We want to add a robotic lawn mower that needs no boundary wire to our garden range. It's for homeowners with up to 500 m² of lawn who won't bury a cable and don't want to trim the edges by hand afterwards. We sell through DIY chains under our own name, and our contract maker would build 40,000 a year. They mould, machine, cast, press and weld metal, and assemble electronics. Their regular suppliers cover forgings, extrusions, rubber, powder metal, springs, wire, foam and standard parts.

It should cut up to a wall with no more than 20 mm left standing, climb a 25% slope, and let the owner set the cut by hand anywhere from 30 to 40 mm. Keep it within 700 x 480 x 290 mm and 12 kg, because people will carry it with one hand. It runs on 18 V, averages 39 W, mows for 2.3 hours on a charge and is rated IP45. It has to dock on our existing station, which gives at most 3 A and 21.2 V through two sprung contacts, 56 mm apart, that reach up under the mower's front. Our service people want the outer body off without tools.

Safety comes first. Work to IEC 60335-2-107. However someone stops it or picks it up, the blades must stand still within 2 seconds. It must also back off from a light bump, 20 N or so, whichever side it comes from.

**Design reasoning**

**What the lawn asks**

I design for 10.8 kg. On a 25% slope, gravity pulls back with 10.8 x 9.81 x 0.243 = 26 N. With rolling resistance on grass taken as 15% of the weight, the total is about 41 N. Sizes are in mm; x runs from the drive axle toward the tail, z up from the ground.

**1. Turning without tearing the turf**

Two driven front wheels steer by their difference in speed, and two casters carry the tail. Four driven wheels would climb better, but they scrub the grass at every turn.

- The wheels are 210 across their lugs. Each needs 41 x 0.105 / 2 = 2.2 Nm, and the 150:1 gearmotor is rated at 4.5 Nm, with 8 Nm at its peak.
- At 35 rpm the mower runs at 0.385 m/s.
- Half the weight (53 N) and the peak pull (76 N) make 93 N, 37 outside the gearbox face. With the gearbox's rear bearing assumed 15 inside that face, the outer 6801 bearing carries 93 x 52 / 21.5 = 225 N, against a static rating of about 1 kN.

**2. Reaching the wall on 39 W**

One central disc cutting 220 would reach 135 + 110 = 245 behind the axle. The tail ends at 423, so 178 of grass would stay. Two discs side by side, always running, could take 2 x 25 W at their rating, which is over the whole average.

So a 220 main disc does the mowing. A second disc, cutting 160, sits in the tail and runs only at borders. Its blades reach 330 + 80 = 410, so they pass 13 from a wall as the mower turns on the spot. The second disc adds no swath.

Each disc has three stainless blades on shoulder screws. They fold back from stones. At 2,500 rpm a 2.5 g blade on the main disc pulls about 16 N outward.

**3. Keeping fingers from the tail disc**

The tail disc lies near the body's edge. A PA6-GF30 comb of 65 bars surrounds it except toward the main disc, with gaps of 4 at most, and a closed skid plate covers its middle from below. The main disc lies further in, under a guard.

**4. Changing height through a sealed floor**

Moving the whole chassis on its wheels would need adjustable axles and casters. Instead, one PP-GF30 carrier holds both cutting motors and slides on two 8 mm steel pillars.

- A Tr12 x 3 screw under a knob moves it from 25 to 45 in 6.7 turns.
- The thread's 5.2° lead angle is below the 8.5° friction angle at a coefficient of 0.15, so it holds its setting.
- EPDM bellows join the two motor cups to the chassis.

**5. One dry box**

Separate sealed boxes for battery, board and drives would need sealed plugs between them. One PC-ABS tub and lid hold them all. A 4 mm sponge ring is squeezed to 2.6 under 14 screws. The wheel shafts run through lip seals. The caster stems stand outside the seal line, so they need no seal.

**6. Feeling a 20 N bump**

Sensing it by motor current alone fails: 20 N adds 20 x 0.105 / 2 = 1.05 Nm a wheel, less than a slope does. So the ASA shell and the PP nose float together on four sprung posts.

Four springs of about 5.9 N and 13 N of shell weight hold the posts upright. With a 9 flange radius and a 59 lever, 36.6 x 9 / 59 = 5.6 N rocks them. The rubber boots add an estimated 4 N. Two magnets in the shell pass over three-axis sensors inside the closed lid, and 1 mm of shift stops the wheels. Harder blows land on six buffers on the tub after 4 mm.

**7. Stopping however it is picked up**

Lifting the shell raises its posts by up to 5. The carrying handle is fixed to the chassis, so lifting by it leaves the shell seated; then both casters drop 8. Magnets and Hall sensors read both cases and the stop button. All four posts have sensors: with two on a diagonal, lifting a third corner by 5 could raise them by only 3 of the 5 that they're set for. They clear a latch that shorts the motors without the controller. A lost magnet also reads as "stop".

The main disc is light, so that it stops in time. Its web thins from 3 at the hub to 2, and its rim is 4 high. With a web of 3 throughout and a rim of 8, the motor would turn about 6.7 kg cm², and a hot, free-running disc would take up to 2.4 s. It turns about 4.9, which makes 2.4 x 4.9 / 6.7 = 1.8 s.

**8. Finding its way and its power**

Cameras would need clean lenses and light. I use satellite positioning with radio corrections from a gateway, and put the antenna under a dome on top. An 18 V, 5 Ah pack holds 90 Wh, and 90 / 39 = 2.3 h. Two phosphor bronze bows, 56 apart, meet the station's contacts.

**Making 40,000 a year**

- Housings, wheels, carrier, guard and discs: injection moulded, with draft and mostly 2.5 to 3.6 walls. Slides form the shell's wheel arches and the tub's motor seats.
- Tyres: TPE moulded over PP wheels.
- Motor mounts: die-cast aluminium, with the bearing and seal seats bored in one set-up.
- Hubs: sintered. Height screw: turned. Caster stems: bent rod.
- Blades, contacts, clamp rings and ground plane: stamped.
- Bellows, boots and ball sockets: moulded EPDM. Chassis seal: die-cut.

**Bought**

Gearmotors, cutting motors, battery, antennas, Hall switches, bearings, bushes, pillars, lead nut, seals, magnets and screws.

**Leads that must move**

Each cutting motor has a slack loop, held by forks on the battery clamp. Most of the lid's leads have a 180 mm fold, so the lid can be set aside still plugged in.

**Assembly**

1. Set pillars and bellows in the tub, lower the carrier with motors and screw, tie the bellows and fit the guard.
2. Press each 6801 into its bare mount, slide the gearmotor's shaft through with retaining compound, then fit the unit and its wheelhouse.
3. Fit casters, contacts, battery, main board, seal and skirt.
4. Build up the lid with posts, antennas, dome, console and handle. Plug it in and close the case.
5. Fit knob, discs, comb and wheels.
6. Snap on the shell with its nose, then the top panel.

**Check against the brief**

- 40,000 a year: not shown yet. The processes chosen suit it, but cycle times, mould cavities and assembly time have to be worked out.
- No boundary wire: met in layout; positioning accuracy to be tested.
- 500 m²: to be tested. 0.22 x 0.385 x 8,280 s sweeps 700 m² a charge before overlap and turns.
- 20 mm at walls: to be tested. The reach leaves 13, but only while turning; driving alongside leaves over 100. So every 100 it backs up until its tail touches the wall, then swings it, which leaves 423 - √(410² - 50²) = 16; satellites alone place it only to a centimetre or two.
- 25% slope: torque met; grip to be tested. With half the weight on the drive wheels, the lugs need a coefficient near 0.8. Turf seldom gives that, so it climbs tail first, which I estimate puts 70% there: they then need only 41 / 72 = 0.57. It mows on the way down, as on the climb the comb presses down uncut grass ahead of the main disc.
- Cut of 30 to 40 mm by hand: met, 25 to 45.
- Size: met, about 636 x 425 x 258 within 700 x 480 x 290. A shell over the wheels, with 4 of travel and a 3 wall on each side, makes the width about 439.
- Mass: met as drawn, 10.8 kg against 12. The shell's sides over the wheels will add to it; how much has to be worked out. One-hand carrying: to be tested; the handle is fixed to the chassis, but its strength isn't proven yet.
- 18 V: met. 39 W and 2.3 h: to be tested; they use the whole pack, with no reserve for ageing. An aged pack will fall short, so it needs cells of more than 2.5 Ah, unless 2.3 h is meant for a new pack only; the buyer has yet to say.
- IP45: to be tested.
- Station: spacing met, at 56; supply met, as 3 A is 0.6 of the pack's 5 Ah, and 21.2 V leaves 4.19 V a cell behind the diode, under the limit of 4.2; contact pressure to be tested.
- Body off without tools: met for the top panel and the shell with its nose, which pull off; missed for the skirt, which has six screws; the 20 N bump's cure frees it too.
- IEC 60335-2-107: to be tested, including reach to the main disc.
- Blades still in 2 s: to be tested. I estimate 1.3 s normally, and up to 1.8 s for a hot, free-running main disc. Time this on the first mowers, and test the thin disc's strength. Lifting by each corner of the shell is also to be tested.
- 20 N bump: to be tested ahead, at an estimated 10 N. Missed at the tail and the lower sides, where skirt and wheels stand outside the shell; a knock there shows only as a jolt or in the wheel currents. The skirt must hang from the floating shell, which must also cover the wheels' outer sides; this adds to the 10 N, and perhaps to the grass left at walls. Still to be worked out are the skirt's hold on the shell, its way up past the caster hoods, and 4 of play round chassis, casters and wheels. The model below has none of this yet, and can't be released without it.

One moulding risk remains: the shell's nose bosses need core pins almost ten diameters long. Their bending and cooling must be worked out before the mould is cut. If they fail, the pilots must be made shorter: they're 32 deep, and the screws reach only about 10 into them.

design.py (build123d, millimetres) builds the pieces and their assembly, and ends with product, the parts list, where each made piece names the folder of its shop programs. Its other words: bodies: what moves as one, the first standing still; joins: how the copies of a body hold; joints: a tree, each at 0 in the pose drawn; holds_by: the pair that keeps a setting, or hand, or load; lifted: off the floor for this move; stops: copies that meet at the end of a range; couples: gears, screws, belts and cables; rolls: how it runs on the floor; springs: their two ends; cables: drawn only; order: each copy with the way it comes from, and how far; show: about six seconds of the product at work; along: threaded on before the wire is fixed; bends: pressed aside as the other moves; limbs: a latch, tab or flap that bends as part of its piece; yearly: how many are made in a year; spec: the ratings, loads, sizes and flows of such a product; turn: leaves its place by turning; drives: what moves each axis. Part 1 of 4:

FILE: design.py
"""Wire-free robotic lawn mower: a sealed chassis on two driven wheels and two casters, under a floating shell."""
import math
from functools import cache
from itertools import accumulate

from build123d import *

# The origin lies on the floor under the drive axle, and the nose points to -x. Tables give the half with y >= 0, from nose to tail.

# ---------------------------------------------------------------- moulding and fastening
WALL, THIN, RIB, DRAFT = 3, 2.5, 2, 1.5
PILOT, CLEAR, BOSS = 3.3, 4.6, 8.2  # for thread-forming screws of 4.2
SMALL_PILOT, SMALL_CLEAR, SMALL_BOSS = 2.3, 3.2, 6  # for thread-forming screws of 2.9
PEG, PEG_HOLE, PEG_HEAD = 3, 3.2, (4.8, 3.6, 1.2)  # trim pegs, heat-staked: the head's two diameters and its height
BEAD = 0.2  # a retaining bead that strips off its core
GROMMET = (12, 7.4)  # the hole that it takes, and its bore
MAGNET, MAGNET_SUNK, HALL_GAP = (6, 4), 0.7, 5.7  # from a magnet's face to its Hall sensors: 52 mT there, and 12 mT when 5 further off; its south pole is marked, and faces them
BUMP_MAGNET, BUMP_MAGNET_Z = (10, 5), 161  # the shell holds one over each bump sensor, in a tube that ends at this height
LAND, SEAT_GRIP = 2.9, 0.08  # the length of a seat that grips, and has no draft, and how tight it is
BOARD = 1.6
SIDES = (-1, 1)  # left, right

# ---------------------------------------------------------------- shell and top panel
AXLE_Z, ARCH_R, ARCH_RIM, ARCH_Y = 105, 116, 11, 204
DECK_Z, SHELL_FOOT = 190, 24
PANEL_EDGE = [(-175, 0, 198), (-170, 37, 198), (-158, 72, 198), (-142, 100, 199), (-129, 116, 201), (-115, 128, 204), (-90, 146, 214), (-50, 164, 230), (0, 172, 238),
              (53, 171, 228), (100, 166, 209), (135, 162, 200), (163, 158, 197), (203, 152, 196), (257, 140, 196), (317, 113, 195), (358, 63, 195), (372, 0, 196)]
PANEL_HOLE = [(-101, 0, 230), (-99, 21, 230), (-92, 41, 231), (-82, 58, 231), (-75, 66, 232), (-66, 75, 232), (-51, 85, 233), (-28, 95, 234), (2, 99, 234),
              (48, 95, 234), (95, 88, 233), (132, 86, 231), (162, 86, 229), (200, 85, 227), (245, 81, 220), (283, 68, 212), (302, 37, 207), (308, 0, 205)]
PANEL_CROWN = [(226, 220, 213), (226, 220, 213), (226, 220, 213), (227, 221, 214), (227, 222, 215), (228, 223, 217), (230, 227, 225), (234, 236, 239), (236, 241, 246),
               (233, 235, 237), (229, 225, 221), (226, 220, 213), (224, 218, 211), (222, 216, 210), (217, 213, 208), (212, 210, 206), (210, 209, 206), (208, 209, 206)]  # heights at the quarters from hole to edge
PANEL_SCOOP = [0] * 15 + [1.5, 4, 4.4]  # depth of the finger scoop under the handle
PANEL_RIM, PANEL_GAP = 6, 1.5
SHELL_DECK = [(-160, 0), (-156, 35), (-145, 66), (-132, 92), (-120, 107), (-106, 118), (-82, 128), (-45, 134), (0, 136),
              (50, 138), (98, 143), (134, 147), (162, 146), (201, 141), (253, 129), (309, 104), (346, 58), (359, 0)]
SHOULDER = [(-198, 0, 180), (-193, 41, 180), (-181, 80, 179), (-165, 110, 181), (-149, 130, 184), (-133, 144, 189), (-101, 161, 202), (-56, 179, 224), (0, 186, 235),
            (56, 183, 222), (103, 177, 199), (138, 174, 188), (165, 171, 186), (205, 165, 185), (262, 152, 186), (326, 121, 186), (370, 68, 188), (385, 0, 189)]
FLANK = [(-203, 0, 172), (-197, 43, 172), (-185, 84, 170), (-168, 116, 164), (-152, 140, 155), (-135, 164, 151), (-103, 177, 184), (-59, 189, 217), (0, 195, 233),
         (59, 192, 217), (106, 188, 182), (136, 185, 150), (163, 184, 155), (206, 178, 160), (266, 167, 166), (331, 139, 170), (384, 83, 176), (409, 0, 181)]
BELT_FRONT = [(-208, 0, 166), (-202, 45, 165), (-188, 88, 160), (-170, 121, 145), (-152, 151, 122)]
BELT_ARCH = (-84, -57, -29, 0, 29, 58, 86)  # degrees round the arch, from its crown
BELT_REAR = [(159, 194, 125), (206, 187, 137), (269, 177, 145), (334, 152, 152), (392, 95, 157), (421, 0, 160)]
ARCH_CORNERS = (5, 11)
MOUTH = [(0, 155), (54, 155), (95, 146), (121, 120), (137, 86), (149, 54), (158, 20)]  # y, z
LIP_WIDE, LIP_PROUD = 13, 1.2
FRONT_SILL = [(-260, 54), (-150, 54), (-131, 72), (-124, 74), (-116, 57), (0, 57)]  # x, z
REAR_SILL = [(152, 37), (161, 62), (177, 88), (211, 105), (269, 116), (333, 124), (460, 129)]
TAIL_PAD_X, TAIL_PAD, TAIL_PAD_FOOT = 409, (13, 90), 175
DECK_OPENING = [(-126, 0), (-126, 44), (-62, 103), (160, 98), (290, 90), (332, 48), (332, 0)]  # it passes the loop
PANEL_PEGS, PANEL_PEG_D = [(-146, 24), (-92, 110), (135, 132), (319, 80)], 8.2  # they plug into grommets in the shell's deck
DECK_DRAINS = [(-66, 118), (15, 124), (100, 126), (225, 122), (285, 106)]
PANEL_LEGS = [(-128, 60), (-25, 116), (55, 116), (165, 116), (258, 111), (344, 22)]  # hollow legs that stand on the shell's deck
NOSE_BOSS, NOSE_BOSS_Z = (-169, 62), (155, 187)  # on each front rib: the boss that the nose hangs from; its tip, and its pilot's floor
SHELL_RIBS, SHELL_RIB_FOOT = [((-210, NOSE_BOSS[1]), (-138, NOSE_BOSS[1])), ((-142, NOSE_BOSS[1]), (-142, 175)), ((158, 106), (158, 200)), ((230, 102), (230, 190)), ((282, 96), (282, 180)), ((378, 25), (425, 25))], 172

# ---------------------------------------------------------------- loop, handle, console, dome
LOOP_OUTER = [(-99, 0, 231), (-87, 47, 232), (-53, 81, 234), (0, 96, 235), (50, 92, 235), (100, 85, 234), (150, 83, 231), (195, 82, 230),
              (232, 79, 234), (256, 75, 240), (276, 71, 245), (296, 61, 250), (317, 37, 255), (326, 0, 256)]
LOOP_INNER = [(-65, 0, 231), (-55, 34, 232), (-30, 58, 234), (7, 69, 236), (50, 60, 237), (100, 56, 235), (150, 55, 232), (195, 54, 232),
              (230, 52, 237), (251, 50, 243), (267, 46, 247), (282, 38, 250), (295, 23, 253), (300, 0, 254)]
LOOP_CREST, LOOP_LIP = 3, 4
LOOP_SCREWS = [(-55, 50), (45, 75), (150, 69)]
HANDLE_FLOOR = (216, 216, 216, 216, 216, 216, 206, 198, 197, 202, 226, 235, 239, 240)  # height of its underside at each station of the loop
HANDLE_FRONT = 188
HANDLE_FEET, GRIP_SCREWS = [(203, 67.5), (238, 64.5)], [(308, 24)]
CONSOLE_LINE = [(55, 239), (90, 238), (120, 237), (150, 235), (185, 232), (210, 226), (235, 217), (265, 205), (290, 200), (320, 198)]  # x, z along its middle
CONSOLE_CROWN = 520  # radius across
CONSOLE_TAIL = [(279, 0), (279, 66), (298, 56), (314, 28), (314, 0)]
CONSOLE_SCREWS, CONSOLE_TAIL_SCREWS = [(77, 43), (169, 36)], [(293, 34)]
DOME_X, DOME_TOP, DOME_R, DOME_CAP_R, DOME_TILT = 8, 257, 74, 38, 4
DOME_SEAL_R, DOME_SEAL_CORD, DOME_SEAL_HIGH, DOME_SCREW_R = 59, 3, 2.55, 50
KEYPAD_X, KEYPAD_TOP, KEYPAD_TILT, KEYPAD, KEYPAD_R, KEY_RING_R = 120, 236.5, 3, (54, 96), 18, 23.5
KEYS = [(-12, 0, 10), (12, 0, 10), (0, -12, 10), (0, 12, 10), (0, -35, 17), (-10.5, 33, 16), (10.5, 33, 16)]  # x, y, diameter
KEY_BOARD, KEY_BOARD_Z, KEY_SWITCH = (66, 102), 223, 2.5  # its size, its upper face, and the height of a switch
KEY_GAP, KEY_TRAVEL, KEY_FLANGE = 0.5, 0.9, (2, 1.55)  # over a switch; a key's stroke; the sealing flange, free and squeezed
KEY_BOARD_SCREWS = [(-28, 46), (28, 46)]
STOP_X, STOP_TOP, STOP_D, STOP_TRAVEL = 235, 238, 50, 5
COLLAR = [(STOP_X, 236.5, 27.3, 0), (234, 228.5, 30.5, 8), (231, 220, 38, 18)]  # rings: x, z, radius, tilt
STOP_WELL_Z, STOP_GUIDE_Z, STOP_STEM, STOP_STEM_END = 200, 196, (9, 6.4), 194.5
STOP_FOOT_Z, STOP_SCREW_Z, STOP_MAGNET_Y, STOP_LEAD_Y = 189.4, 192.3, 17, 33
STOP_RIB, STOP_WING_PLAY = 9.5, 0.5  # from the stem to each rib under the well; between those ribs and the foot's wings
KNOB_X, KNOB_D, KNOB_TOP, KNOB_BEZEL = 290, 28, 210, 34

# ---------------------------------------------------------------- nose and skirt
NOSE = [[(-198, 0, 160), (-190, 52, 160), (-173, 94, 153), (-160, 119, 126), (-149, 134, 90), (-142, 143, 54), (-178, 98, 52), (-198, 52, 50), (-205, 0, 50)],
        [(-194, 0, 148), (-188, 48, 148), (-177, 85, 141), (-170, 106, 117), (-164, 118, 86), (-160, 125, 60), (-183, 89, 59), (-199, 48, 58), (-206, 0, 58)],
        [(-194, 0, 139), (-189, 44, 139), (-180, 77, 133), (-173, 95, 113), (-170, 103, 88), (-171, 106, 68), (-187, 80, 68), (-200, 44, 68), (-206, 0, 68)],
        [(-198, 0, 131), (-195, 38, 131), (-189, 65, 127), (-185, 79, 114), (-184, 83, 98), (-186, 80, 83), (-194, 63, 79), (-202, 36, 78), (-207, 0, 78)],
        [(-208, 0, 125), (-205, 34, 125), (-201, 56, 122), (-199, 66, 114), (-199, 68, 103), (-201, 64, 93), (-204, 53, 88), (-209, 31, 87), (-212, 0, 87)],
        [(-210, 0, 119), (-208, 31, 119), (-204, 50, 117), (-202, 58, 111), (-202, 59, 104), (-203, 56, 98), (-206, 48, 94), (-210, 29, 93), (-212, 0, 93)]]  # rings from the rim to the port, each from top to bottom
NOSE_DEEP, PORT_FACE, PORT_CROWN, PORT_PANEL = 3.6, -211.5, 200, (92, 13)
NOSE_RIBS, NOSE_RIB_W = [[(72, 121), (92, 91), (104, 57)], [(60, 134), (94, 106), (119, 60)]], 4  # y, z: two ridges sweep down each cheek
NOSE_STRUTS, STRUT = [(20, 82), (42, 82)], (13, 8)  # (y, z), and the diameters at the root: they take a bump into the tub's floor
PORT_STRUT = (20, 112)  # one more pair, behind the port's floor
BUFFER_X, BUMP_TRAVEL = -151, 4  # the faces of the tub's buffers, and how far the nose gives before its struts land on them
NOSE_TAB, NOSE_TAB_SUNK = (16, 6.5), 0.8  # wide, and how far it runs past its screw; the recess for the shell's boss
NOSE_EAR, NOSE_EAR_SIZE, NOSE_EAR_SLANT = (-149.3, 135.5, 101.5), (18, 12), 19  # its middle; long and wide; it stands square to the rim
EAR_FORK, EAR_FORK_Z = (-165, -139, 137), (95, 107.5, 186)  # the shell's slotted rib over each ear: from x, to x, y; its foot, its slot's end and its root
PORT_FLOOR, PORT_PEG = -192, (32, 106)  # x, (y, z)
PORT_PEG_R, PORT_HOOK, PORT_HOOK_W = 5, 8, 12  # the hooks' outer faces lie so far above and below the pegs
SKIRT_TOP, SKIRT_FOOT, SKIRT_FRONT, SKIRT_CREASE = 134, 30, 148, 70
SKIRT_NECK = [(60, 0), (75, 130), (140, 173), (178, 174), (210, 173), (240, 170), (275, 164), (328, 142), (381, 88), (407, 0)]
SKIRT_SHOULDER = [(54, 0, 92), (70, 135, 92), (140, 179, 85), (178, 180, 82), (210, 183, 84), (241, 187, 90), (279, 185, 93), (338, 163, 95), (393, 101, 95), (415, 0, 95)]
SKIRT_HEM = [(52, 0), (68, 137), (140, 181), (178, 183), (210, 192), (242, 200), (283, 200), (343, 178), (401, 119), (421, 0)]
SKIRT_OPENING = [(100, 0), (100, 157), (226, 157), (268, 104), (350, 107), (381, 76), (395, 44), (395, 0)]
GUARD_SEAM = [(280, 10), (283, 48), (290, 63), (306, 68.5)]  # x, z
HEM_ARCH, SEAM_NOTCH = [(150, 24), (163, 34), (177, 37), (193, 34), (216, 28)], (4, 3)  # x, z; wide and high, where the guard's seam meets the hem
CASTER_GAP = [(306, 10), (313, 44), (321, 58), (336, 62), (376, 62), (388, 56), (393, 40), (397, 10)]  # x, z

# ---------------------------------------------------------------- drive wheels
WHEEL_Y, WHEEL_R, WHEEL_W, LUG, LUGS, LUG_PHASE = 168, 100, 32, 5, 16, 14.6
RIM_R, COVER_TOP, OVALS, OVAL_IN, OVAL_OUT, OVAL_W = 97, 42, 5, 22.5, 92, 33
OVAL_PEGS, HOOK_R, HOOK_W, BARB = [(27, 0), (70, -12.4), (70, 12.4)], 34, 8, 0.8
HUB_AF, WHEEL_HUB_H, WHEEL_WEB, SPOKES = 28, 16, 12, 15
WHEELHOUSE, WHEELHOUSE_Y = (-128, 145, 124), 158  # from x, to x, and its height
GEARBOX_D, GEARBOX_L, WHEEL_MOTOR_L, GEARBOX_PCD, GEAR_RATIO = 42, 48, 52, 35, 150
MOUNT_Y, MOUNT_T, MOUNT_EAR, MOUNT_SCREWS, HOUSE_SCREWS = 147, 4, 3, [(-31, 18), (31, 18)], [(-48, 14), (48, 14)]  # the tub's bosses reach into the mount's ears
MOTOR_LEAD_R = 14  # the lead leaves the motor's end face, so it passes the tub's bore

# ---------------------------------------------------------------- chassis
CHASSIS = [(-146, 0), (-146, 78), (-88, 140), (212, 140), (254, 90), (335, 88), (386, 54), (386, 0)]  # the middle of the seal
CHASSIS_R, TUB_WALL, FLOOR_Z, EAR_TOP, SEAM_Z, GROOVE = 22, 3.6, 72, 131, 138, 7.4
LID_DECK, SPINE_Z, PLATEAU_Z = 155, 184, 212
SPINE = [(120, 0), (120, 77), (262, 77), (335, 70), (372, 44), (372, 0)]
PLATEAU = [(-80, 0), (-80, 46), (-38, 87), (182, 84), (182, 0)]
SEAL, TONGUE = (4.4, 4, 2.6), 3.4  # closed-cell EPDM sponge: wide, thick, and squeezed under the tongue
CASE_SCREWS = [(-154, 58), (-62, 148), (62, 148), (135, 148), (217, 144), (326, 96), (372, 73)]
SKIRT_SCREWS, OUTRIGGER = [(256, 147), (296, 116)], (172, 164)
EAR = [(234, 119), (238, 157), (288, 157), (308, 128), (308, 92), (256, 93)]
EAR_FLOOR, VENT, KEY_DUCT, ANTENNA_DUCT = 97, (100, 114), (KEYPAD_X + 14, 0), (DOME_X + 46, 0)
POSTS = [(-112, 80, 47), (195, 118, -45)]  # x, y, and the way that its cap lies
POST_FLOOR, POST_LIFT, POST_SCREW, BALL_Z, BALL_D = 135, 5, 15.5, 194, 10
POST_COLLAR, POST_RING_R, BOOT_WALL = (19, 9), 11.75, 1.2  # the cap's collar, across and high, on which the boot's lip slides; an O-ring 22 x 1.5 lies under the cap
CASTER_X, CASTER_Y, CASTER_R, CASTER_W, TRAIL, CASTER_TOP = 278, 138, 35, 30, 20, 123
CASTER_DROP, HOOD, HOOD_DUCT = 8, (42, 96, 153), (230, 90)  # a caster that hangs free drops so far; the hood over it: wide, from y, to y; where its switch's lead enters
STEM_D, STEM_BEND, STEM_COLLAR, BUSH = 8, 12, (16, 8), (10, 10, 15, 1)  # bush: outside, long, and its flange
CASTER_BEARING_SIZE, STEM_TOP = (22, 7), 144
STEM = [(0, 0, STEM_TOP), (0, 0, 79.5), (8, 31, 68), (TRAIL, 31, CASTER_R), (TRAIL, -19, CASTER_R)]

# ---------------------------------------------------------------- cutting unit, drawn at 35 mm, the middle of its range
CUT_Z, CUT_TRAVEL = 35, 10
MAIN_X, MAIN_CUT, TRIM_X, TRIM_CUT = 135, 220, 330, 160  # the main disc cuts the swath; the trimming disc in the tail cuts up to a wall as the mower turns
BLADE, BLADE_HOLE, BLADE_EYE, BLADE_BEVEL, BLADES = (35, 18, 0.6), 5.3, 7, 20, 3
DISC_Z, DISC_HUB_H, DISC_SCREW_R = 42, 8, 11
MAIN_WEB, MAIN_RIM = 2, 4  # the main disc's wall near its rim, and the rim's height: light, so that it stops in time
GUARD_FOOT, GUARD_GAP = 40, 3
COMB_Z, COMB_R, COMB_BARS, COMB_PITCH, COMB_LUGS = 27, 63, 65, 4.5, (-138, -78, -42, 42, 78, 138)  # under the trimming disc; pitch and lugs in degrees from the tail
CUP_Z, CUP_R, CUTTER_D, CUTTER_L, CUTTER_PCD, CUTTER_PILOT, CUTTER_SHAFT = 60, 24.5, 42, 55, 25, 14, 10
WELL_TOP, WELL_R, NECK_R, NECK_Z = 115, 39, 30, 110
RING, RING_SCREW_R, RING_Z = (88, 64, 1.5), 48, 116.8  # the bellows' clamp ring: across, bore (tight on the neck, which centres it), thick; its bosses limit the squeeze
BRIDGE_Z, SLEEVE = 140, (110, 150)
PILLAR, PILLAR_D, PILLAR_L, PILLAR_Z, GUIDE_D = (250, 42), 8, 100, 80.8, 8.2
LEAD_D, LEAD, LEAD_DEEP, LEAD_ROOT, NUT_H, NUT_SCREW = 12, 3, 1.75, 0.96, 13, 14  # Tr12 x 3
SPINDLE_TIP, SPINDLE_BOSS, SPINDLE_TOP = 126, (169, 190), 199
SPINDLE_D, SPINDLE_STUB, KNOB_FLAT, KNOB_TAP = 10, 8, 3, 9
SPINDLE_RELIEF, SPINDLE_COLLAR = (8.2, 161), (15, 166, 168.9)  # diameter, from z, to z
SPINDLE_SEAL, SPINDLE_GROOVE = 179, 7.6  # for an O-ring 7.5 x 1.5

# ---------------------------------------------------------------- electrics
BATTERY, BATTERY_X, FOAM, PAD = (95, 72, 40), 2, 3, (84, 50, 5)
CLAMP_SCREW, CLAMP_SEAT = 59, 98
MAIN_BOARD, MAIN_BOARD_X, MAIN_BOARD_Z, BOARD_GUIDE = (200, 70), -92, 114, (1.5, 122)  # the end guides: how far they lap the board, and their top
SOCKETS = {"left wheel": (-72, 27), "main cutter": (-24, 27), "trim cutter": (24, 27), "right wheel": (72, 27), "battery": (-30, -8), "contacts": (-52, -22), "radio": (-58, -6),
           "stop": (78, -4), "left caster": (91, -4), "rear lift": (78, -15), "right caster": (91, -15), "keypad": (58, -28), "receiver": (75, -28), "front lift": (91, -26),
           "right front lift": (91, 7), "left rear lift": (-78, -15)}  # on the main board
BUMP_SENSOR, BOARD_CLIP_Y = (94, 30), 48  # a three-axis Hall sensor in each upper corner of the main board; the lid's clips on its upper edge
LANES = {"radio": -45, "keypad": 32, "receiver": 41, "stop": 50, "left caster": 59, "right caster": 68, "rear lift": 77, "left rear lift": -77}  # y at which each lead hangs from the lid
LEAD_CLIP, LEAD_FOLD = (62, 190), (-42, 38, 10.5)  # x, z of the clips; from x, to x and radius of the service fold
SWITCH, SWITCH_SCREW, SWITCH_LEAD_Z = (33, 14, 3, 6), 13, 3.5  # a sealed Hall switch: long, wide, its flange, high; its sensors lie 1 above its base
RADIO_ANTENNA, RADIO_ANTENNA_AT = (45, 12, 1), (151, -52)
HALL_BOARD, HALL_SCREWS, HALL_SOCKET = (-8, 46, 16), (20, 41), 30.5  # from, to and width, measured from its sensors
RECEIVER, RECEIVER_Z, RECEIVER_SCREWS, COAX_X = (44, 40), 220, [(-18, -16), (18, 16)], -18
GROUND_D, GROUND_T, GROUND_Z, GROUND_SCREW_R, GROUND_HOLE, PATCH = 78, 0.8, 231, 34, 6, (36, 8)
CONTACT_X, CONTACT_Y, CONTACT_W, CONTACT_T, CONTACT_R, CONTACT_HOLE = -127, 28, 14, 0.6, 1.5, 4.2
CONTACT_LEGS, CONTACT_SLOPES = (18, 39, 12, 33), (0, -40, 0, 60)  # foot, slope, pad and tail: the pad lies below the nose, and the tail turns up into a pocket
CONTACT_POCKET, CONTACT_SLEEVE = (-62, 12, 83), (6, 3)  # the pocket's x, length and roof, which stops the stroke; the brass sleeve: outside, long
CUTTER_CABLE, CLAMP_FORK, CARRIER_FORKS = 5, (20, 18, 143), [(275, 25, 153), (215, 25, 153)]  # its diameter, and where forks hold it


# ================================================================ modelling helpers
def both(points):
    """Each place, and its twin on the other side."""
    return [(p[0], side * p[1], *p[2:]) for p in points for side in (-1, 1)]


def spacing(rails):
    """Spline parameters that suit all these rails."""
    steps = [sum((Vector(r[k + 1]) - Vector(r[k])).length for r in rails) / len(rails) for k in range(len(rails[0]) - 1)]
    return [0, *accumulate(steps)]


def rail(half, knots, corners=()):
    """A closed curve through half an outline and its mirror image. It may kink at the stations named in corners."""
    p, last = [Vector(q) for q in half], len(half) - 1
    rate = lambda k: (p[k + 1] - p[k]) / (knots[k + 1] - knots[k])

    def way(k, onward):
        if k in (0, last):
            return Vector(0, 1.04 * rate(min(k, last - 1)).Y, 0)
        if rate(k - 1).get_angle(rate(k)) > 40:
            return rate(k) * 1.5 - rate(k + 1) * 0.5 if onward else rate(k - 1) * 1.5 - rate(k - 2) * 0.5
        return (rate(k - 1) + rate(k)) / 2

    ends = [0, *corners, last]
    spans = [(p[a:b + 1], [way(a, True), way(b, False)], knots[a:b + 1]) for a, b in zip(ends, ends[1:])]
    twins = [([Vector(q.X, -q.Y, q.Z) for q in points[::-1]], [Vector(-t.X, t.Y, -t.Z) for t in ways[::-1]], [2 * knots[-1] - u for u in at[::-1]]) for points, ways, at in spans[::-1]]
    return Wire([Edge.make_spline(points, ways, parameters=at, scale=False) for points, ways, at in spans + twins])


def lofted(rails, knots, smooth=(), corners=(), closed=False):
    """A solid lofted from rail to rail, with a crease at each but those named in smooth. Closed: a ring; otherwise both ends are flat."""
    wires = [rail(r, knots, corners) for r in rails]
    wires += wires[:1] * closed
    creases = [k for k in range(len(wires)) if k not in smooth]
    faces = [f for a, b in zip(creases, creases[1:]) for f in Shell.make_loft(wires[a:b + 1], ruled=b - a == 1).faces()]
    return Solid(Shell(faces if closed else faces + [Face(wires[0]), Face(wires[-1])]))


def inward(rails, wall):
    """The rails of the face that lies a wall's thickness behind these."""
    grid = [[Vector(p) for p in r] for r in rails]
    grid = [[Vector(r[1].X, -r[1].Y, r[1].Z), *r, Vector(r[-2].X, -r[-2].Y, r[-2].Z)] for r in grid]

    def moved(i, k):
        p = grid[i][k]
        normals = [((grid[i][k + b] - p) * b).cross((grid[i + a][k] - p) * a).normalized() for a in (-1, 1) if 0 <= i + a < len(grid) for b in (-1, 1)]
        mean = sum(normals, Vector()) / len(normals)
        return tuple(p - mean * (wall / mean.dot(mean)))

    return [[moved(i, k) for k in range(1, len(grid[0]) - 1)] for i in range(len(grid))]


def shifted(half, out=0.0, up=0.0, z=None):
    """A rail moved outward in plan, and up or to a height."""
    p = [Vector(q[0], q[1], 0) for q in half]
    p = [Vector(p[1].X, -p[1].Y), *p, Vector(p[-2].X, -p[-2].Y)]
    moved = []
    for q, a, b, c, far in zip(half, p, p[1:], p[2:], out if isinstance(out, list) else [out] * len(half)):
        mean = ((b - a).normalized() + (c - b).normalized()) / 2
        n = Vector(-mean.Y, mean.X) * (far / mean.dot(mean))
        moved.append((b.X + n.X, b.Y + n.Y, q[2] + up if z is None else z))
    return moved


def dropped(half, z, angle=DRAFT):
    """A rail carried down to a height, leaning outward by the draft."""
    return shifted(half, [(q[2] - z) * lean(angle) for q in half], z=z)


def between(a, b, t, up=0.0):
    return [(p[0] + t * (q[0] - p[0]), p[1] + t * (q[1] - p[1]), p[2] + t * (q[2] - p[2]) + up) for p, q in zip(a, b)]


def lean(angle):
    return math.tan(math.radians(angle))


def polar(r, angle, x=0.0, y=0.0):
    return x + r * math.cos(math.radians(angle)), y + r * math.sin(math.radians(angle))


def rounded(corners, radius):
    """A polygon with round corners, as a face."""
    with BuildSketch(mode=Mode.PRIVATE) as plan:
        Polygon(*corners, align=None)
        fillet(plan.vertices(), radius)
    return plan.sketch.face()


def outline(half, radius):
    """A symmetric plan with round corners, as a face."""
    return rounded([(x, -y) for x, y in half[1:-1]] + half[-2:0:-1], radius)


def grown(face, by):
    face = Face(face.outer_wire().offset_2d(by)) if by else face
    return face if face.normal_at().Z > 0 else -face


def oblong(x, y, length, width, radius=None, angle=0):
    """A rectangle with round corners or, without a radius, with round ends."""
    with BuildSketch(mode=Mode.PRIVATE) as plan:
        with Locations((x, y)):
            RectangleRounded(length, width, radius, rotation=angle) if radius else SlotOverall(length, width, rotation=angle)
    return plan.sketch.face()


def hexagon(flats, corner=1.0):
    return rounded([polar(flats / math.sqrt(3), 60 * k) for k in range(6)], corner)


def flatted(d, across):
    """A shaft's section with one flat."""
    with BuildSketch(mode=Mode.PRIVATE) as plan:
        Circle(d / 2)
        split(bisect_by=Plane.YZ.offset(across - d / 2), keep=Keep.BOTTOM)
    return plan.sketch.face()


def prism(face, z0, z1, draft=0.0):
    """The face, laid at z0 and drawn to z1. It narrows on its way by the draft; a negative draft widens it."""
    if draft < 0:
        return prism(grown(face, abs(z1 - z0) * lean(-draft)), z1, z0, -draft)
    if not draft:
        return Solid.extrude(face.moved(Pos(0, 0, z0)), (0, 0, z1 - z0))
    solid = Solid.extrude_taper(face if face.normal_at().Z > 0 else -face, (0, 0, abs(z1 - z0)), draft)
    return (solid if z1 > z0 else solid.mirror(Plane.XY)).moved(Pos(0, 0, z0))


def rib(a, b, z0, z1, thick=RIB):
    """A drafted rib from a to b, rooted at z0."""
    run = Vector(*b) - Vector(*a)
    face = Face.make_rect(run.length, thick).moved(Pos((a[0] + b[0]) / 2, (a[1] + b[1]) / 2) * Rot(0, 0, math.degrees(math.atan2(run.Y, run.X))))
    return prism(face, z0, z1, 0.6)


def peg(x, y, z0, z1, d, draft=1.0):
    """A round of diameter d at z0 that narrows toward z1 by the draft; a negative draft widens it."""
    at, tip = Plane((x, y, z0), x_dir=(1, 0, 0), z_dir=(0, 0, z1 - z0)), d / 2 - abs(z1 - z0) * lean(draft)
    return Solid.make_cone(d / 2, tip, abs(z1 - z0), at) if draft else Solid.make_cylinder(d / 2, abs(z1 - z0), at)


def sleeve(x, y, z0, z1, outside, inside, draft=1.0):
    """A round wall, rooted at z0 and drafted on both faces."""
    return peg(x, y, z0, z1, outside, draft).cut(peg(x, y, z0, z1, inside, -draft))


def cored(x, y, mouth, floor, d, land=0.0, draft=0.55):
    """A blind hole of diameter d at its chamfered mouth, drafted; or, with a land, of diameter d over that length above its floor."""
    way, taper = math.copysign(1, mouth - floor), (abs(mouth - floor) - land) * lean(draft)
    walls = [(d / 2, floor), (d / 2, floor + way * land), (d / 2 + taper, mouth - 0.5 * way)] if land else [(d / 2 - taper, floor), (d / 2, mouth - 0.5 * way)]
    return turned([(0, floor), *walls, (walls[-1][0] + 0.5, mouth), (0, mouth)], x, y)


def boss(x, y, root, tip, d=BOSS, pilot=PILOT, deep=None):
    """A screw boss of diameter d at its tip, cored so deep, or down to 1 mm from its root."""
    return peg(x, y, tip, root, d, -0.6).cut(cored(x, y, tip, tip - math.copysign(deep or abs(tip - root) - 1, tip - root), pilot))


def hung(skin, x, y, tip, d=BOSS, pilot=PILOT):
    """A boss that hangs from the underside of a curved wall."""
    point, normal = min(skin.find_intersection_points(Axis((x, y, tip), (0, 0, 1))), key=lambda hit: hit[0].Z if hit[0].Z > tip else math.inf)
    return peg(x, y, tip, point.Z + d, d, -0.6).split(Plane(point - normal * 1.2, z_dir=normal)).cut(cored(x, y, tip, point.Z - 0.5, pilot))


def magnet_seat(x, y, z, size=MAGNET):
    """A pocket, open downward at z, into which a magnet is pressed past a bead."""
    r, face = (size[0] - SEAT_GRIP) / 2, z + MAGNET_SUNK
    return turned([(0, z), (r + 0.1, z), (r - BEAD, face - 0.3), (r, face), (r, face + LAND), (r - 0.02, face + size[1] - 0.25), (r - BEAD, face + size[1]), (0, face + size[1])], x, y)


def magnet_cup(x, y, z):
    """The same pocket, open upward at z."""
    return magnet_seat(0, 0, 0).moved(Pos(x, y, z) * Rot(180, 0, 0))


def lead_clip(y, root):
    """A slotted post that hangs from the lid, and pinches a lead which runs along x."""
    x, z = LEAD_CLIP
    return prism(oblong(x, y, 3.2, 7.6, 0.8), root, z - 4, 0.6).cut(prism(oblong(x, y, 8, 3, 0.5), z + 1.8, z - 4.1, -0.6))


def fork(x, y, z, root):
    """A slotted post that holds a cutter's cable, which runs along x at z."""
    return prism(oblong(x, y, 3.2, CUTTER_CABLE + 5.4, 0.8), root, z + 4, 0.6).cut(prism(oblong(x, y, 8, CUTTER_CABLE, 0.5), z - CUTTER_CABLE / 2, z + 4.1, -0.6))


def holes(places, z0, z1, d):
    return [peg(x, y, z0, z1, d, 0) for x, y in places]


def turned(profile, x=0.0, y=0.0):
    """An (r, z) profile turned about an upright axis."""
    return Solid.revolve(Face(Wire.make_polygon([(r, 0, z) for r, z in profile])), 360, Axis.Z).moved(Pos(x, y, 0))


def slab(x0, x1, y0, y1, z0, z1):
    return Solid.make_box(x1 - x0, y1 - y0, z1 - z0, Plane((x0, y0, z0)))


def wedge(*levels):
    """A loft through rectangles, each given as (from x, to x, width, z)."""
    return Solid.make_loft([Wire.make_polygon([(x0, -w / 2, z), (x1, -w / 2, z), (x1, w / 2, z), (x0, w / 2, z)]) for x0, x1, w, z in levels], ruled=True)


def side_view(*strokes, wide=480):
    """A shape of the x-z plane, drawn across the mower. Each stroke is (points, curved)."""
    edges = [e for points, curved in strokes for e in ([Edge.make_spline([(x, -wide / 2, z) for x, z in points])] if curved else Wire.make_polygon([(x, -wide / 2, z) for x, z in points], close=False).edges())]
    return Solid.extrude(Face(Wire(edges)), (0, wide, 0))


def cut(*shapes):
    add(list(shapes), mode=Mode.SUBTRACT)


def within(limit, *shapes):
    """What of these shapes lies inside the limit."""
    return [solid for shape in shapes for solid in shape.intersect(limit).solids()]


# ================================================================ shell and top panel
def shell_rails():
    arch = [polar(ARCH_R + ARCH_RIM, 90 - a, 0, AXLE_Z) for a in BELT_ARCH]
    belt = BELT_FRONT + [(x, ARCH_Y + (arch[3][1] - z) * lean(1), z) for x, z in arch] + BELT_REAR
    return [shifted(SHELL_DECK, z=DECK_Z), shifted(PANEL_EDGE, -3, -PANEL_GAP), SHOULDER, FLANK, belt]


@cache
def shell_skin(depth=0.0):
    """All that lies under the shell's face, or under one that is so much deeper."""
    rails = shell_rails()
    knots = spacing(rails)
    if depth:
        rails = inward([shifted(SHELL_DECK, -10, z=DECK_Z), *rails, dropped(rails[-1], 90, 1)], depth)[1:-1]
        rails[0] = shifted(rails[0], z=DECK_Z - depth)
    return lofted([*rails, dropped(rails[-1], SHELL_FOOT - depth, 1)], knots, smooth=(3,), corners=ARCH_CORNERS)


def mouth(grow=0.0):
    """The opening for the nose, drawn along x."""
    side = [(y + grow * min(y / 95, 1), z + grow * z / MOUTH[0][1]) for y, z in MOUTH]
    with BuildSketch(Plane.YZ.offset(-240), mode=Mode.PRIVATE) as front:
        with BuildLine():
            curve = Spline(*[(-y, z) for y, z in side[:0:-1]], *side)
            Line(curve @ 1, curve @ 0)
        make_face()
    return Solid.extrude(front.sketch.face(), (112, 0, 0))


def sills(up=0.0):
    """What lies below the shell's lower edge."""
    below = [REAR_SILL[-1], (REAR_SILL[-1][0], -40), (FRONT_SILL[0][0], -40), *FRONT_SILL, (0, REAR_SILL[0][1]), REAR_SILL[0]]
    return side_view((below, False), (REAR_SILL, True)).moved(Pos(0, 0, up))


def arches():
    return [Solid.make_cone(ARCH_R - 0.5, ARCH_R + 0.5, 50, Plane((0, side * (ARCH_Y - 21), AXLE_Z), z_dir=(0, side, 0))) for side in (-1, 1)]


BUMP_AXES = both([(MAIN_BOARD_X + BOARD + 0.7, BUMP_SENSOR[0])])  # each sensor's die lies 0.7 off the board


def magnet_tube(x, y):
    """It hangs from the deck, and holds a magnet just over the lid."""
    wide, high = BUMP_MAGNET
    hollow = peg(x, y, BUMP_MAGNET_Z + MAGNET_SUNK + high, DECK_Z - WALL, wide - 1, 0.6)
    return peg(x, y, BUMP_MAGNET_Z, DECK_Z - 1, wide + 3.4, -0.6).cut(magnet_seat(x, y, BUMP_MAGNET_Z, BUMP_MAGNET), hollow)


def ear_fork(side):
    """A rib inside the cheek, whose flared slot takes an ear of the nose from below. A bump presses the ear against the slot's rear wall."""
    (front, rear, y), (foot, end, root), x, half = EAR_FORK, EAR_FORK_Z, NOSE_EAR[0], NOSE_DEEP / 2
    slot = wedge(*[(x - half - play, x + half + play, 8, z) for play, z in ((1.2, foot), (0.23, foot + 1.5), (0.1, end))])
    return rib((front, side * y), (rear, side * y), root, foot, 3.4).cut(slot.moved(Pos(0, side * y, 0)))


def make_shell():
    with BuildPart() as shell:
        add(shell_skin())
        add(within(mouth(LIP_WIDE), shell_skin(-LIP_PROUD)))  # bumper lip round the mouth
        cut(prism(oblong(TAIL_PAD_X, 0, *TAIL_PAD[::-1], angle=90), TAIL_PAD_FOOT, 200, -1).cut(shell_skin(1)))  # sunk pad on the tail
        cut(shell_skin(WALL))
        add(within(shell_skin(WALL / 2), *[rib((a[0], side * a[1]), (b[0], side * b[1]), 215, SHELL_RIB_FOOT, THIN) for a, b in SHELL_RIBS for side in SIDES]))
        add(within(shell_skin(WALL / 2), *map(ear_fork, SIDES), *[peg(x, y, NOSE_BOSS_Z[0], 215, BOSS, -0.6) for x, y in both([NOSE_BOSS])]))
        add([magnet_tube(x, y) for x, y in BUMP_AXES])
        cut(*[cored(x, y, *NOSE_BOSS_Z, PILOT) for x, y in both([NOSE_BOSS])])
        cut(sills())
        cut(mouth(), *arches())
        cut(prism(outline(DECK_OPENING, 40), DECK_Z - 5, DECK_Z + 1))
        cut(*holes(both(PANEL_PEGS), DECK_Z - 5, DECK_Z + 1, GROMMET[0]), *holes(both(DECK_DRAINS), DECK_Z - 5, DECK_Z + 1, CLEAR), *holes([p[:2] for p in both(POSTS)], DECK_Z - 5, DECK_Z + 1, BALL_D + 6))
    return shell.part


def panel_rails():
    brow = shifted(PANEL_EDGE, -3, PANEL_RIM)
    crown = [[(x, y, heights[k]) for (x, y, _), heights in zip(between(PANEL_HOLE, brow, (k + 1) / 4), PANEL_CROWN)] for k in range(3)]
    ledge = [(x, y, (9 * (a[2] + b[2]) - edge[2] - c[2]) / 16) for (x, y, _), edge, a, b, c in zip(between(*crown[:2], 0.5), PANEL_HOLE, *crown)]
    scoop = [[(x, y, z - share * deep) for (x, y, z), deep in zip(r, PANEL_SCOOP)] for r, share in ((crown[0], 0.75), (ledge, 0.7))]
    return [PANEL_HOLE, *scoop, *crown[1:], brow, PANEL_EDGE]


@cache
def panel_skin():
    top = panel_rails()
    under = [shifted(top[0], 0.3, -WALL), *inward(top[:-1], WALL)[1:-1], shifted(top[-2], -1.5, -WALL), shifted(PANEL_EDGE, -2.5)]
    return lofted(top + under[::-1], spacing(top), smooth=(1, 2, 4, 9, 11, 12), closed=True)  # a ridge runs round the finger scoop


def make_top_panel():
    r, tip = PANEL_PEG_D / 2, DECK_Z - WALL - 3
    with BuildPart() as panel:
        add(panel_skin())
        add([hung(panel_skin(), x, y, tip, PANEL_PEG_D, PANEL_PEG_D - 3) for x, y in both(PANEL_PEGS)])
        add([turned([(r - 1.3, tip - 2.5), (r - 0.6, tip - 2.5), (r + BEAD, tip - 0.8), (r, tip), (r - 1, tip)], x, y) for x, y in both(PANEL_PEGS)])  # beads, below the grommets
        add([hung(panel_skin(), x, y, DECK_Z, 11, 8.4) for x, y in both(PANEL_LEGS)])
    return panel.part


# ================================================================ loop and handle
LOOP_KNOTS = spacing([LOOP_INNER, LOOP_OUTER])


def loop_rails():
    """Across the band, from its inner lip over the crest to its outer lip."""
    across = [between(LOOP_INNER, LOOP_OUTER, t, rise * LOOP_CREST) for t, rise in ((0, 0), (0.32, 0.55), (0.66, 1), (0.85, 0.7), (1, 0))]
    return [shifted(LOOP_INNER, -0.3, -LOOP_LIP), *across, shifted(LOOP_OUTER, 0.3, -LOOP_LIP)]


@cache
def loop_skin():
    top = loop_rails()
    under = [shifted(top[0], 2.3), shifted(top[1], 2.4, -2.2), *[shifted(r, 0, -THIN) for r in top[2:4]], shifted(top[5], -2.4, -1.8), shifted(top[6], -2.3)]
    return lofted(top + under[::-1], LOOP_KNOTS, smooth=(2, 4, 10), closed=True)


GRIP_SEAT = 244  # where the loop's rear bosses stand in the handle

def make_loop():
    with BuildPart() as loop:
        add(loop_skin())
        add([hung(loop_skin(), x, y, PLATEAU_Z) for x, y in both(LOOP_SCREWS)])
        add([hung(loop_skin(), x, y, GRIP_SEAT + 2, SMALL_BOSS, SMALL_PILOT) for x, y in both(GRIP_SCREWS)])
    return loop.part


def handle_rails(depth=0.0):
    """Across the handle's trough, from its inner brim under its floor to its outer brim."""
    rails = []
    for edge, way in ((LOOP_INNER, 1), (LOOP_OUTER, -1)):
        brim = shifted(edge, way * depth, -LOOP_LIP - 0.2)
        floor = [(x, y, z + depth * (1.3 if 200 < z < 230 else 1)) for (x, y, _), z in zip(shifted(brim, way * 3), HANDLE_FLOOR)]
        rails += [brim, floor][::way]
    return rails


def handle_front():
    return Plane((HANDLE_FRONT, 0, 200), z_dir=(1, 0, lean(DRAFT)))


def make_handle():
    with BuildPart() as handle:
        add(lofted(handle_rails() + handle_rails(WALL)[::-1], LOOP_KNOTS, closed=True))
        split(bisect_by=handle_front())
        for x, y in both(HANDLE_FEET):
            add(turned([(0, SPINE_Z), (BOSS / 2, SPINE_Z), (BOSS / 2 + 0.2, 198), (BOSS / 2, 206), (0, 206)], x, y))
        for x, y in both(GRIP_SCREWS):
            add(peg(x, y, GRIP_SEAT + 2, GRIP_SEAT - 3.5, 10, -3))
        cut(*[cored(x, y, SPINE_Z, 204, PILOT) for x, y in both(HANDLE_FEET)], *holes(both(GRIP_SCREWS), GRIP_SEAT - 1, GRIP_SEAT + 3, SMALL_CLEAR))
        cut(*[peg(x, y, GRIP_SEAT - 0.5, GRIP_SEAT - 10, 6.4, -2) for x, y in both(GRIP_SCREWS)])
    return handle.part


# ================================================================ console, keypad, dome, stop button, knob
def inside_loop(z0=185, z1=270):
    """The room inside the loop, less the seam."""
    return prism(Face(rail(shifted(LOOP_INNER, -1, z=0), LOOP_KNOTS)), z0, z1)


@cache
def console_skin(depth=0.0):
    """All that lies under the console's crowned face, or under one that is so much deeper."""
    half, sections = 100 + depth, []
    line = Edge.make_spline([(x, 0, z - depth) for x, z in [(25, 240), *CONSOLE_LINE, (345, 197)]])
    for p in (line @ (k / 16) for k in range(17)):
        low = p.Z - half ** 2 / 2 / CONSOLE_CROWN
        arc = Edge.make_three_point_arc((p.X, -half, low), p, (p.X, half, low))
        sections.append(Wire([arc, *Wire.make_polygon([arc @ 1, (p.X, half, 160 - depth), (p.X, -half, 160 - depth), arc @ 0], close=False).edges()]))
    return Solid.make_loft(sections)


STOP_WELL_X, STOP_WELL_D = COLLAR[-1][0], 2 * COLLAR[-1][2] + 2
STOP_UNDER = STOP_TOP - 3 - THIN  # the underside of the collar's top
STOP_SWITCH_SCREWS = [(STOP_X + way * SWITCH_SCREW, STOP_MAGNET_Y) for way in SIDES]


def make_console():
    with BuildPart() as console:
        add(inside_loop())
        add(prism(outline(CONSOLE_TAIL, 6), 185, 225))
        cut(peg(DOME_X, 0, 180, 280, 2 * DOME_R + 1.4, 0))
        add(console_skin(), mode=Mode.INTERSECT)
        cut(console_skin(THIN))
        sheet = console.part.solid()
        # the keypad's frame and the stop button's well hang from the face
        frame = prism(keypad_plan(2.2), KEY_BOARD_Z + KEY_FLANGE[1], 245, -1)
        well = peg(STOP_WELL_X, 0, STOP_WELL_Z - THIN, 240, STOP_WELL_D + 4, -1)
        add(within(console_skin(1), frame, well))
        cut(prism(keypad_plan(), KEY_BOARD_Z, 245, -1), peg(STOP_WELL_X, 0, STOP_WELL_Z, 240, STOP_WELL_D - 0.6, -1))
        add(turned([(0, STOP_GUIDE_Z), (6.8, STOP_GUIDE_Z), (6.9, STOP_WELL_Z - 1), (6.6, STOP_UNDER - STOP_TRAVEL), (0, STOP_UNDER - STOP_TRAVEL)], STOP_X))  # guide of the stem
        add([rib((STOP_X + way * STOP_RIB, -32), (STOP_X + way * STOP_RIB, 32), STOP_WELL_Z - 1, SPINE_Z) for way in SIDES])  # a blow on the button goes through these into the lid
        add([peg(x, y, STOP_WELL_Z - 1, STOP_WELL_Z - 9.5, SMALL_BOSS + 0.6) for x, y in STOP_SWITCH_SCREWS])
        add(peg(KNOB_X, 0, 190, 215, KNOB_BEZEL, 0).intersect(console_skin(-1.2)).solids()[0].cut(console_skin(1)))  # bezel of the knob
        cut(*[cored(x, y, STOP_WELL_Z, STOP_WELL_Z - 7.5, SMALL_PILOT) for x, y in STOP_SWITCH_SCREWS], peg(STOP_X, STOP_LEAD_Y - 1, STOP_WELL_Z - THIN, STOP_WELL_Z, 10, 0))  # the switch's screws and lead
        add([hung(sheet, x, y, PLATEAU_Z) for x, y in both(CONSOLE_SCREWS)] + [hung(sheet, x, y, SPINE_Z) for x, y in both(CONSOLE_TAIL_SCREWS)])
        add([hung(sheet, KEYPAD_X + x, y, KEY_BOARD_Z, SMALL_BOSS, SMALL_PILOT) for x, y in both(KEY_BOARD_SCREWS)])
        cut(prism(oblong(STOP_X, 0, STOP_STEM[0] + 0.5, STOP_STEM[1] + 0.5), STOP_GUIDE_Z, STOP_UNDER, -0.55))
        cut(peg(KNOB_X, 0, 190, 215, KNOB_D + 1.4, 0), peg(STOP_WELL_X - 28, 0, 195, STOP_WELL_Z + 1, 4, 0))  # knob's hole, drain
    return console.part


def keypad_face(depth=0.0):
    """All that lies under the keypad's face, or under one that is so much deeper."""
    at = Pos(KEYPAD_X, 0, KEYPAD_TOP) * Rot(0, KEYPAD_TILT, 0)
    return Solid.make_cylinder(CONSOLE_CROWN - depth, 120, Plane((-60, 0, -CONSOLE_CROWN), x_dir=(0, 1, 0), z_dir=(1, 0, 0))).moved(at)


def keypad_plan(by=0.0):
    return oblong(KEYPAD_X, 0, KEYPAD[0] + 2 * by, KEYPAD[1] + 2 * by, KEYPAD_R + by)


def make_keypad():
    pad = keypad_plan(-0.15)
    relief = [sleeve(KEYPAD_X, 0, 230, 245, 2 * KEY_RING_R, 2 * KEY_RING_R - 3, 0), *[peg(KEYPAD_X + x, y, 230, 245, d, 0) for x, y, d in KEYS]]
    pips = [peg(KEYPAD_X + x, y, KEY_BOARD_Z + KEY_SWITCH + KEY_GAP, 245, 3.5, -2) for x, y, _ in KEYS]  # one on each switch
    with BuildPart() as keypad:
        add(within(keypad_face(), prism(pad, KEY_BOARD_Z, 245)))
        add(within(keypad_face(-0.7), *relief))
        add(prism(grown(pad, 2), KEY_BOARD_Z, KEY_BOARD_Z + KEY_FLANGE[0]))  # sealing flange
        cut(*within(keypad_face(1.5), prism(grown(pad, -1.8), KEY_BOARD_Z, 245, 1)))
        add(within(keypad_face(1), *pips))
    return keypad.part


def make_keypad_seal():
    with BuildPart() as seal:
        add(prism(keypad_plan(3), 0, FOAM))
        cut(prism(keypad_plan(-1), 0, FOAM))
    return seal.part


DOME_PLACE = Pos(DOME_X, 0, DOME_TOP) * Rot(0, -DOME_TILT, 0)


@cache
def dome_skin(depth=0.0):
    """All that lies under the dome's face, or under one that is so much deeper."""
    rim = DOME_R + 60 + depth
    with BuildSketch(Plane.XZ, mode=Mode.PRIVATE) as section:
        with BuildLine():
            top = TangentArc((0, -depth), (39 - 0.2 * depth, -1.5 - depth), tangent=(1, 0))
            edge = TangentArc(top @ 1, (43.5 - 0.8 * depth, -4.5 - 0.6 * depth), tangent=top % 1)
            flank = Spline(edge @ 1, (52 - 0.65 * depth, -15.5 - 0.75 * depth), (DOME_R + 4, -21.5 - depth), tangents=(edge % 1, (1, -0.05)))
            Polyline(flank @ 1, (rim, -22 - depth), (rim, -90 - depth), (0, -90 - depth), top @ 0)
        make_face()
    return Solid.revolve(section.sketch.face(), 360, Axis.Z).moved(DOME_PLACE)


DOME_SCREWS = [polar(DOME_SCREW_R, 45 + 90 * k, DOME_X) for k in range(4)]


def make_dome():
    with BuildPart() as dome:
        add(inside_loop())
        add(peg(DOME_X, 0, 200, 265, 2 * DOME_R, 0), mode=Mode.INTERSECT)
        add(dome_skin(), mode=Mode.INTERSECT)
        cut(dome_skin(THIN))
        tube = sleeve(DOME_X, 0, PLATEAU_Z + DOME_SEAL_HIGH, 250, 2 * DOME_SEAL_R + 2, 2 * DOME_SEAL_R - 2, -0.6)  # presses on the O-ring
        bosses = [boss(x, y, 252, PLATEAU_Z) for x, y in DOME_SCREWS]
        add(within(dome_skin(1.2), tube, *bosses))
        cut(sleeve(0, 0, 0.5, -2, 2 * DOME_CAP_R + 1.4, 2 * DOME_CAP_R - 1.4, 6).moved(DOME_PLACE))  # ring round the flat top
    return dome.part


def collar_ring(x, z, r, tilt):
    return [(x - u, v, z + u * lean(tilt)) for u, v in (polar(r, 22.5 * k) for k in range(9))]


def collar_rails():
    """From the seat of the orange cap, over the flank and round the brim, to the underside."""
    top, middle, brim = (collar_ring(*ring) for ring in COLLAR)
    seat = collar_ring(STOP_X, COLLAR[0][1], STOP_D / 2 + 0.3, 0)
    outside = [shifted(seat, -0.1, z=STOP_TOP - 3), seat, top, middle, brim, shifted(brim, 0.1, -2)]
    return outside + [shifted(brim, -2.3, -1.8), shifted(middle, -2.4, -1.8), shifted(top, -2.6, z=STOP_UNDER)]


STOP_PEGS = both([(STOP_X, 17)])


def make_stop_collar():
    rails = collar_rails()
    with BuildPart() as collar:
        add(lofted(rails, spacing(rails), smooth=(3, 7)))
        add(prism(oblong(STOP_X, 0, *STOP_STEM), STOP_STEM_END, STOP_UNDER + 1, -0.55))
        cut(cored(STOP_X, 0, STOP_STEM_END, STOP_STEM_END + 11, SMALL_PILOT), peg(STOP_X, 0, STOP_STEM_END + 13, STOP_TOP, 3.4, -0.55), *holes(STOP_PEGS, STOP_UNDER - 1, STOP_TOP, PEG_HOLE))
    return collar.part


def trim_peg(x, y, root, staked):
    """A peg through a thin wall: with its head, or as moulded, with the same volume."""
    r, under, (wide, narrow, high) = PEG / 2, root - THIN, PEG_HEAD
    tail = high * (wide ** 2 + wide * narrow + narrow ** 2) / 3 / (PEG - 0.1) ** 2
    end = [(wide / 2, under), (narrow / 2, under - high), (0, under - high)] if staked else [(r - 0.1, under - tail), (0, under - tail)]
    return turned([(0, root + 0.5), (r, root + 0.5), (r, under), *end], x, y)


def make_stop_cap(staked=True):
    with BuildPart() as cap:
        add(peg(STOP_X, 0, STOP_TOP - 3, STOP_TOP, STOP_D))
        fillet(cap.edges().sort_by(Axis.Z)[-1], 1.4)
        add([trim_peg(x, y, STOP_TOP - 3, staked) for x, y in STOP_PEGS])
    return cap.part


def make_stop_foot():
    """It keeps the button in its guide, and holds its magnet under the switch until the button is pressed."""
    with BuildPart() as foot:
        add([prism(oblong(STOP_X, 0, STOP_STEM[0] + 3.4, STOP_STEM[1] + 3.2), STOP_GUIDE_Z, STOP_FOOT_Z, 1), peg(STOP_X, STOP_MAGNET_Y, STOP_GUIDE_Z, STOP_FOOT_Z, MAGNET[0] + 3.4),
             rib((STOP_X, 0), (STOP_X, STOP_MAGNET_Y), STOP_GUIDE_Z, STOP_FOOT_Z, 2.6)])
        add(prism(oblong(STOP_X, STOP_MAGNET_Y, 2 * (STOP_RIB - STOP_WING_PLAY) - RIB, THIN), STOP_GUIDE_Z, STOP_FOOT_Z, 1))  # wings run between the console's ribs, and keep the button from turning
        cut(prism(oblong(STOP_X, 0, STOP_STEM[0] + 0.2, STOP_STEM[1] + 0.2), STOP_STEM_END, STOP_GUIDE_Z, -1), peg(STOP_X, 0, STOP_FOOT_Z, STOP_SCREW_Z, 6.2),
            peg(STOP_X, 0, STOP_FOOT_Z, STOP_GUIDE_Z, SMALL_CLEAR, 0), magnet_cup(STOP_X, STOP_MAGNET_Y, STOP_GUIDE_Z))
    return foot.part


def make_knob():
    foot, skirt = SPINDLE_BOSS[1] + 0.1, KNOB_TOP - 13
    with BuildPart() as knob:
        add(peg(0, 0, skirt, KNOB_TOP, KNOB_D, 4))
        fillet(knob.edges().sort_by(Axis.Z)[-1], 2)
        cut(*[peg(*polar(KNOB_D / 2 + 2, 30 * k), skirt + 3, KNOB_TOP + 1, 6, -4) for k in range(12)])  # finger flutes
        cut(peg(0, 0, skirt, KNOB_TOP - THIN, KNOB_D - 6, 4))
        add(peg(0, 0, foot, KNOB_TOP - 1, 13.4, -1))
        cut(prism(flatted(8.24, 7.24), foot, SPINDLE_TOP, 0.55), peg(0, 0, foot, KNOB_TOP, 4.5, 0), peg(0, 0, SPINDLE_TOP + THIN, KNOB_TOP + 1, 8.6, -1))
    return knob.part


# ================================================================ nose and skirt
def seen_ahead(half, inset, x):
    """A ring of the nose, drawn in as seen from ahead, and laid flat at x."""
    return [(x, y, -z) for z, y, _ in shifted([(-q[2], q[1], 0) for q in half], -inset)]


def nose_rails(depth=0.0):
    """From the floor of the port out to the rim, on the face or so much behind it."""
    face = [[(x + depth * (1 + y / 400), y, z) for x, y, z in ring] for ring in NOSE[::-1]]
    if depth:
        face[0] = [(x, y, z) for (x, _, _), (_, y, z) in zip(face[0], seen_ahead(face[0], -0.7 * depth, 0))]
        face[1] = [(x, y, z) for (x, _, _), (_, y, z) in zip(face[1], seen_ahead(face[1], 0.2 * depth, 0))]
    return [seen_ahead(NOSE[-1], 0.8 - 0.7 * depth, PORT_FLOOR + 0.7 * depth), *face]


NOSE_KNOTS = spacing(NOSE)


def along_x(solid, y, z):
    """A solid that was drawn about the z axis, laid along x."""
    return solid.moved(Pos(0, y, z) * Rot(0, 90, 0))


def nose_layer(front, back):
    """What lies between two depths behind the nose's face."""
    return lofted(nose_rails(front) + nose_rails(back)[::-1], NOSE_KNOTS, smooth=(2, 3, 4, 9, 10, 11), corners=(5,))


def nose_rib(points, side):
    with BuildSketch(Plane.YZ.offset(-215), mode=Mode.PRIVATE) as front:
        SlotArc(Edge.make_three_point_arc(*[(side * y, z, 0) for y, z in points]), NOSE_RIB_W)
    return Solid.extrude(front.sketch.face(), (70, 0, 0))


def behind_nose(shape):
    """What of this shape stands out from the nose's back."""
    return max(shape.cut(nose_layer(-25, NOSE_DEEP - 1)).solids(), key=lambda solid: solid.center().X)


def nose_strut(skin, y, z):
    """A tube from the back of the nose toward a buffer of the tub."""
    point, normal = max(skin.find_intersection_points(Axis((0, y, z), (1, 0, 0))), key=lambda hit: hit[0].X)
    return behind_nose(along_x(sleeve(0, 0, point.X - 20, BUFFER_X - BUMP_TRAVEL, STRUT[0] + 0.4, STRUT[1] - 0.4, 0.55), y, z))


NOSE_TAB_Z = NOSE_BOSS_Z[0] + NOSE_TAB_SUNK - NOSE_DEEP  # its underside, at the screw


def nose_tab(x, y):
    """A drafted tab that runs back from the nose's brow, under a boss of the shell."""
    (wide, past), ahead = NOSE_TAB, 20
    root = oblong(0, 0, NOSE_DEEP + 2 * ahead * lean(0.55), wide, 1)
    return behind_nose(along_x(prism(root, x - ahead, x + past, 0.55), y, NOSE_TAB_Z + NOSE_DEEP / 2))


def tab_hole(x, y, top=NOSE_BOSS_Z[0] + 2):
    """The screw's hole, and a flared recess that centres the tab on the boss."""
    r, seat = BOSS / 2 + 0.2, NOSE_BOSS_Z[0]
    return turned([(0, NOSE_TAB_Z - 0.5), (CLEAR / 2, NOSE_TAB_Z - 0.5), (CLEAR / 2 + 0.05, seat), (r, seat), (r + 0.8, seat + 1.2), (r + 0.8 + (top - seat) * lean(3), top), (0, top)], x, y)


def nose_ear(side):
    """It stands out from the rim, with a flat on top that seats in the shell's slot."""
    x, y, z = NOSE_EAR
    ear = along_x(prism(oblong(0, 0, *NOSE_EAR_SIZE, angle=90 + side * NOSE_EAR_SLANT), x - NOSE_DEEP / 2, x + NOSE_DEEP / 2), side * y, z)
    return ear.split(Plane.XY.offset(EAR_FORK_Z[1]), Keep.BOTTOM)


def make_nose():
    middle, skin = PORT_PEG[1], nose_layer(0, NOSE_DEEP)
    with BuildPart() as nose:
        add(skin)
        add(within(nose_layer(-LIP_PROUD, 1.5), *[nose_rib(points, side) for points in NOSE_RIBS for side in SIDES]))
        add([nose_strut(skin, side * y, z) for y, z in NOSE_STRUTS for side in SIDES])
        add([along_x(sleeve(0, 0, PORT_FLOOR + 1, BUFFER_X - BUMP_TRAVEL, *STRUT, 0.55), y, PORT_STRUT[1]) for y in (-PORT_STRUT[0], PORT_STRUT[0])])
        add([nose_tab(x, y) for x, y in both([NOSE_BOSS])])
        add([nose_ear(side) for side in SIDES])
        cut(*[tab_hole(x, y) for x, y in both([NOSE_BOSS])])
        cut(*[along_x(peg(0, 0, PORT_FLOOR, PORT_FLOOR + 4, 2 * PORT_PEG_R), side * PORT_PEG[0], middle) for side in SIDES])  # holes for the cover's pegs
        cut(*[along_x(prism(oblong(way * (PORT_HOOK - 1.3), 0, 2.8, PORT_HOOK_W + 1, 0.3), PORT_FLOOR, PORT_FLOOR + 4), 0, middle) for way in SIDES])  # eyes for the cover's hooks
    return nose.part


def port_face(depth=0.0):
    """All that lies behind the port cover's curved face."""
    return peg(PORT_FACE + PORT_CROWN, 0, 60, 150, 2 * (PORT_CROWN - depth), 0)
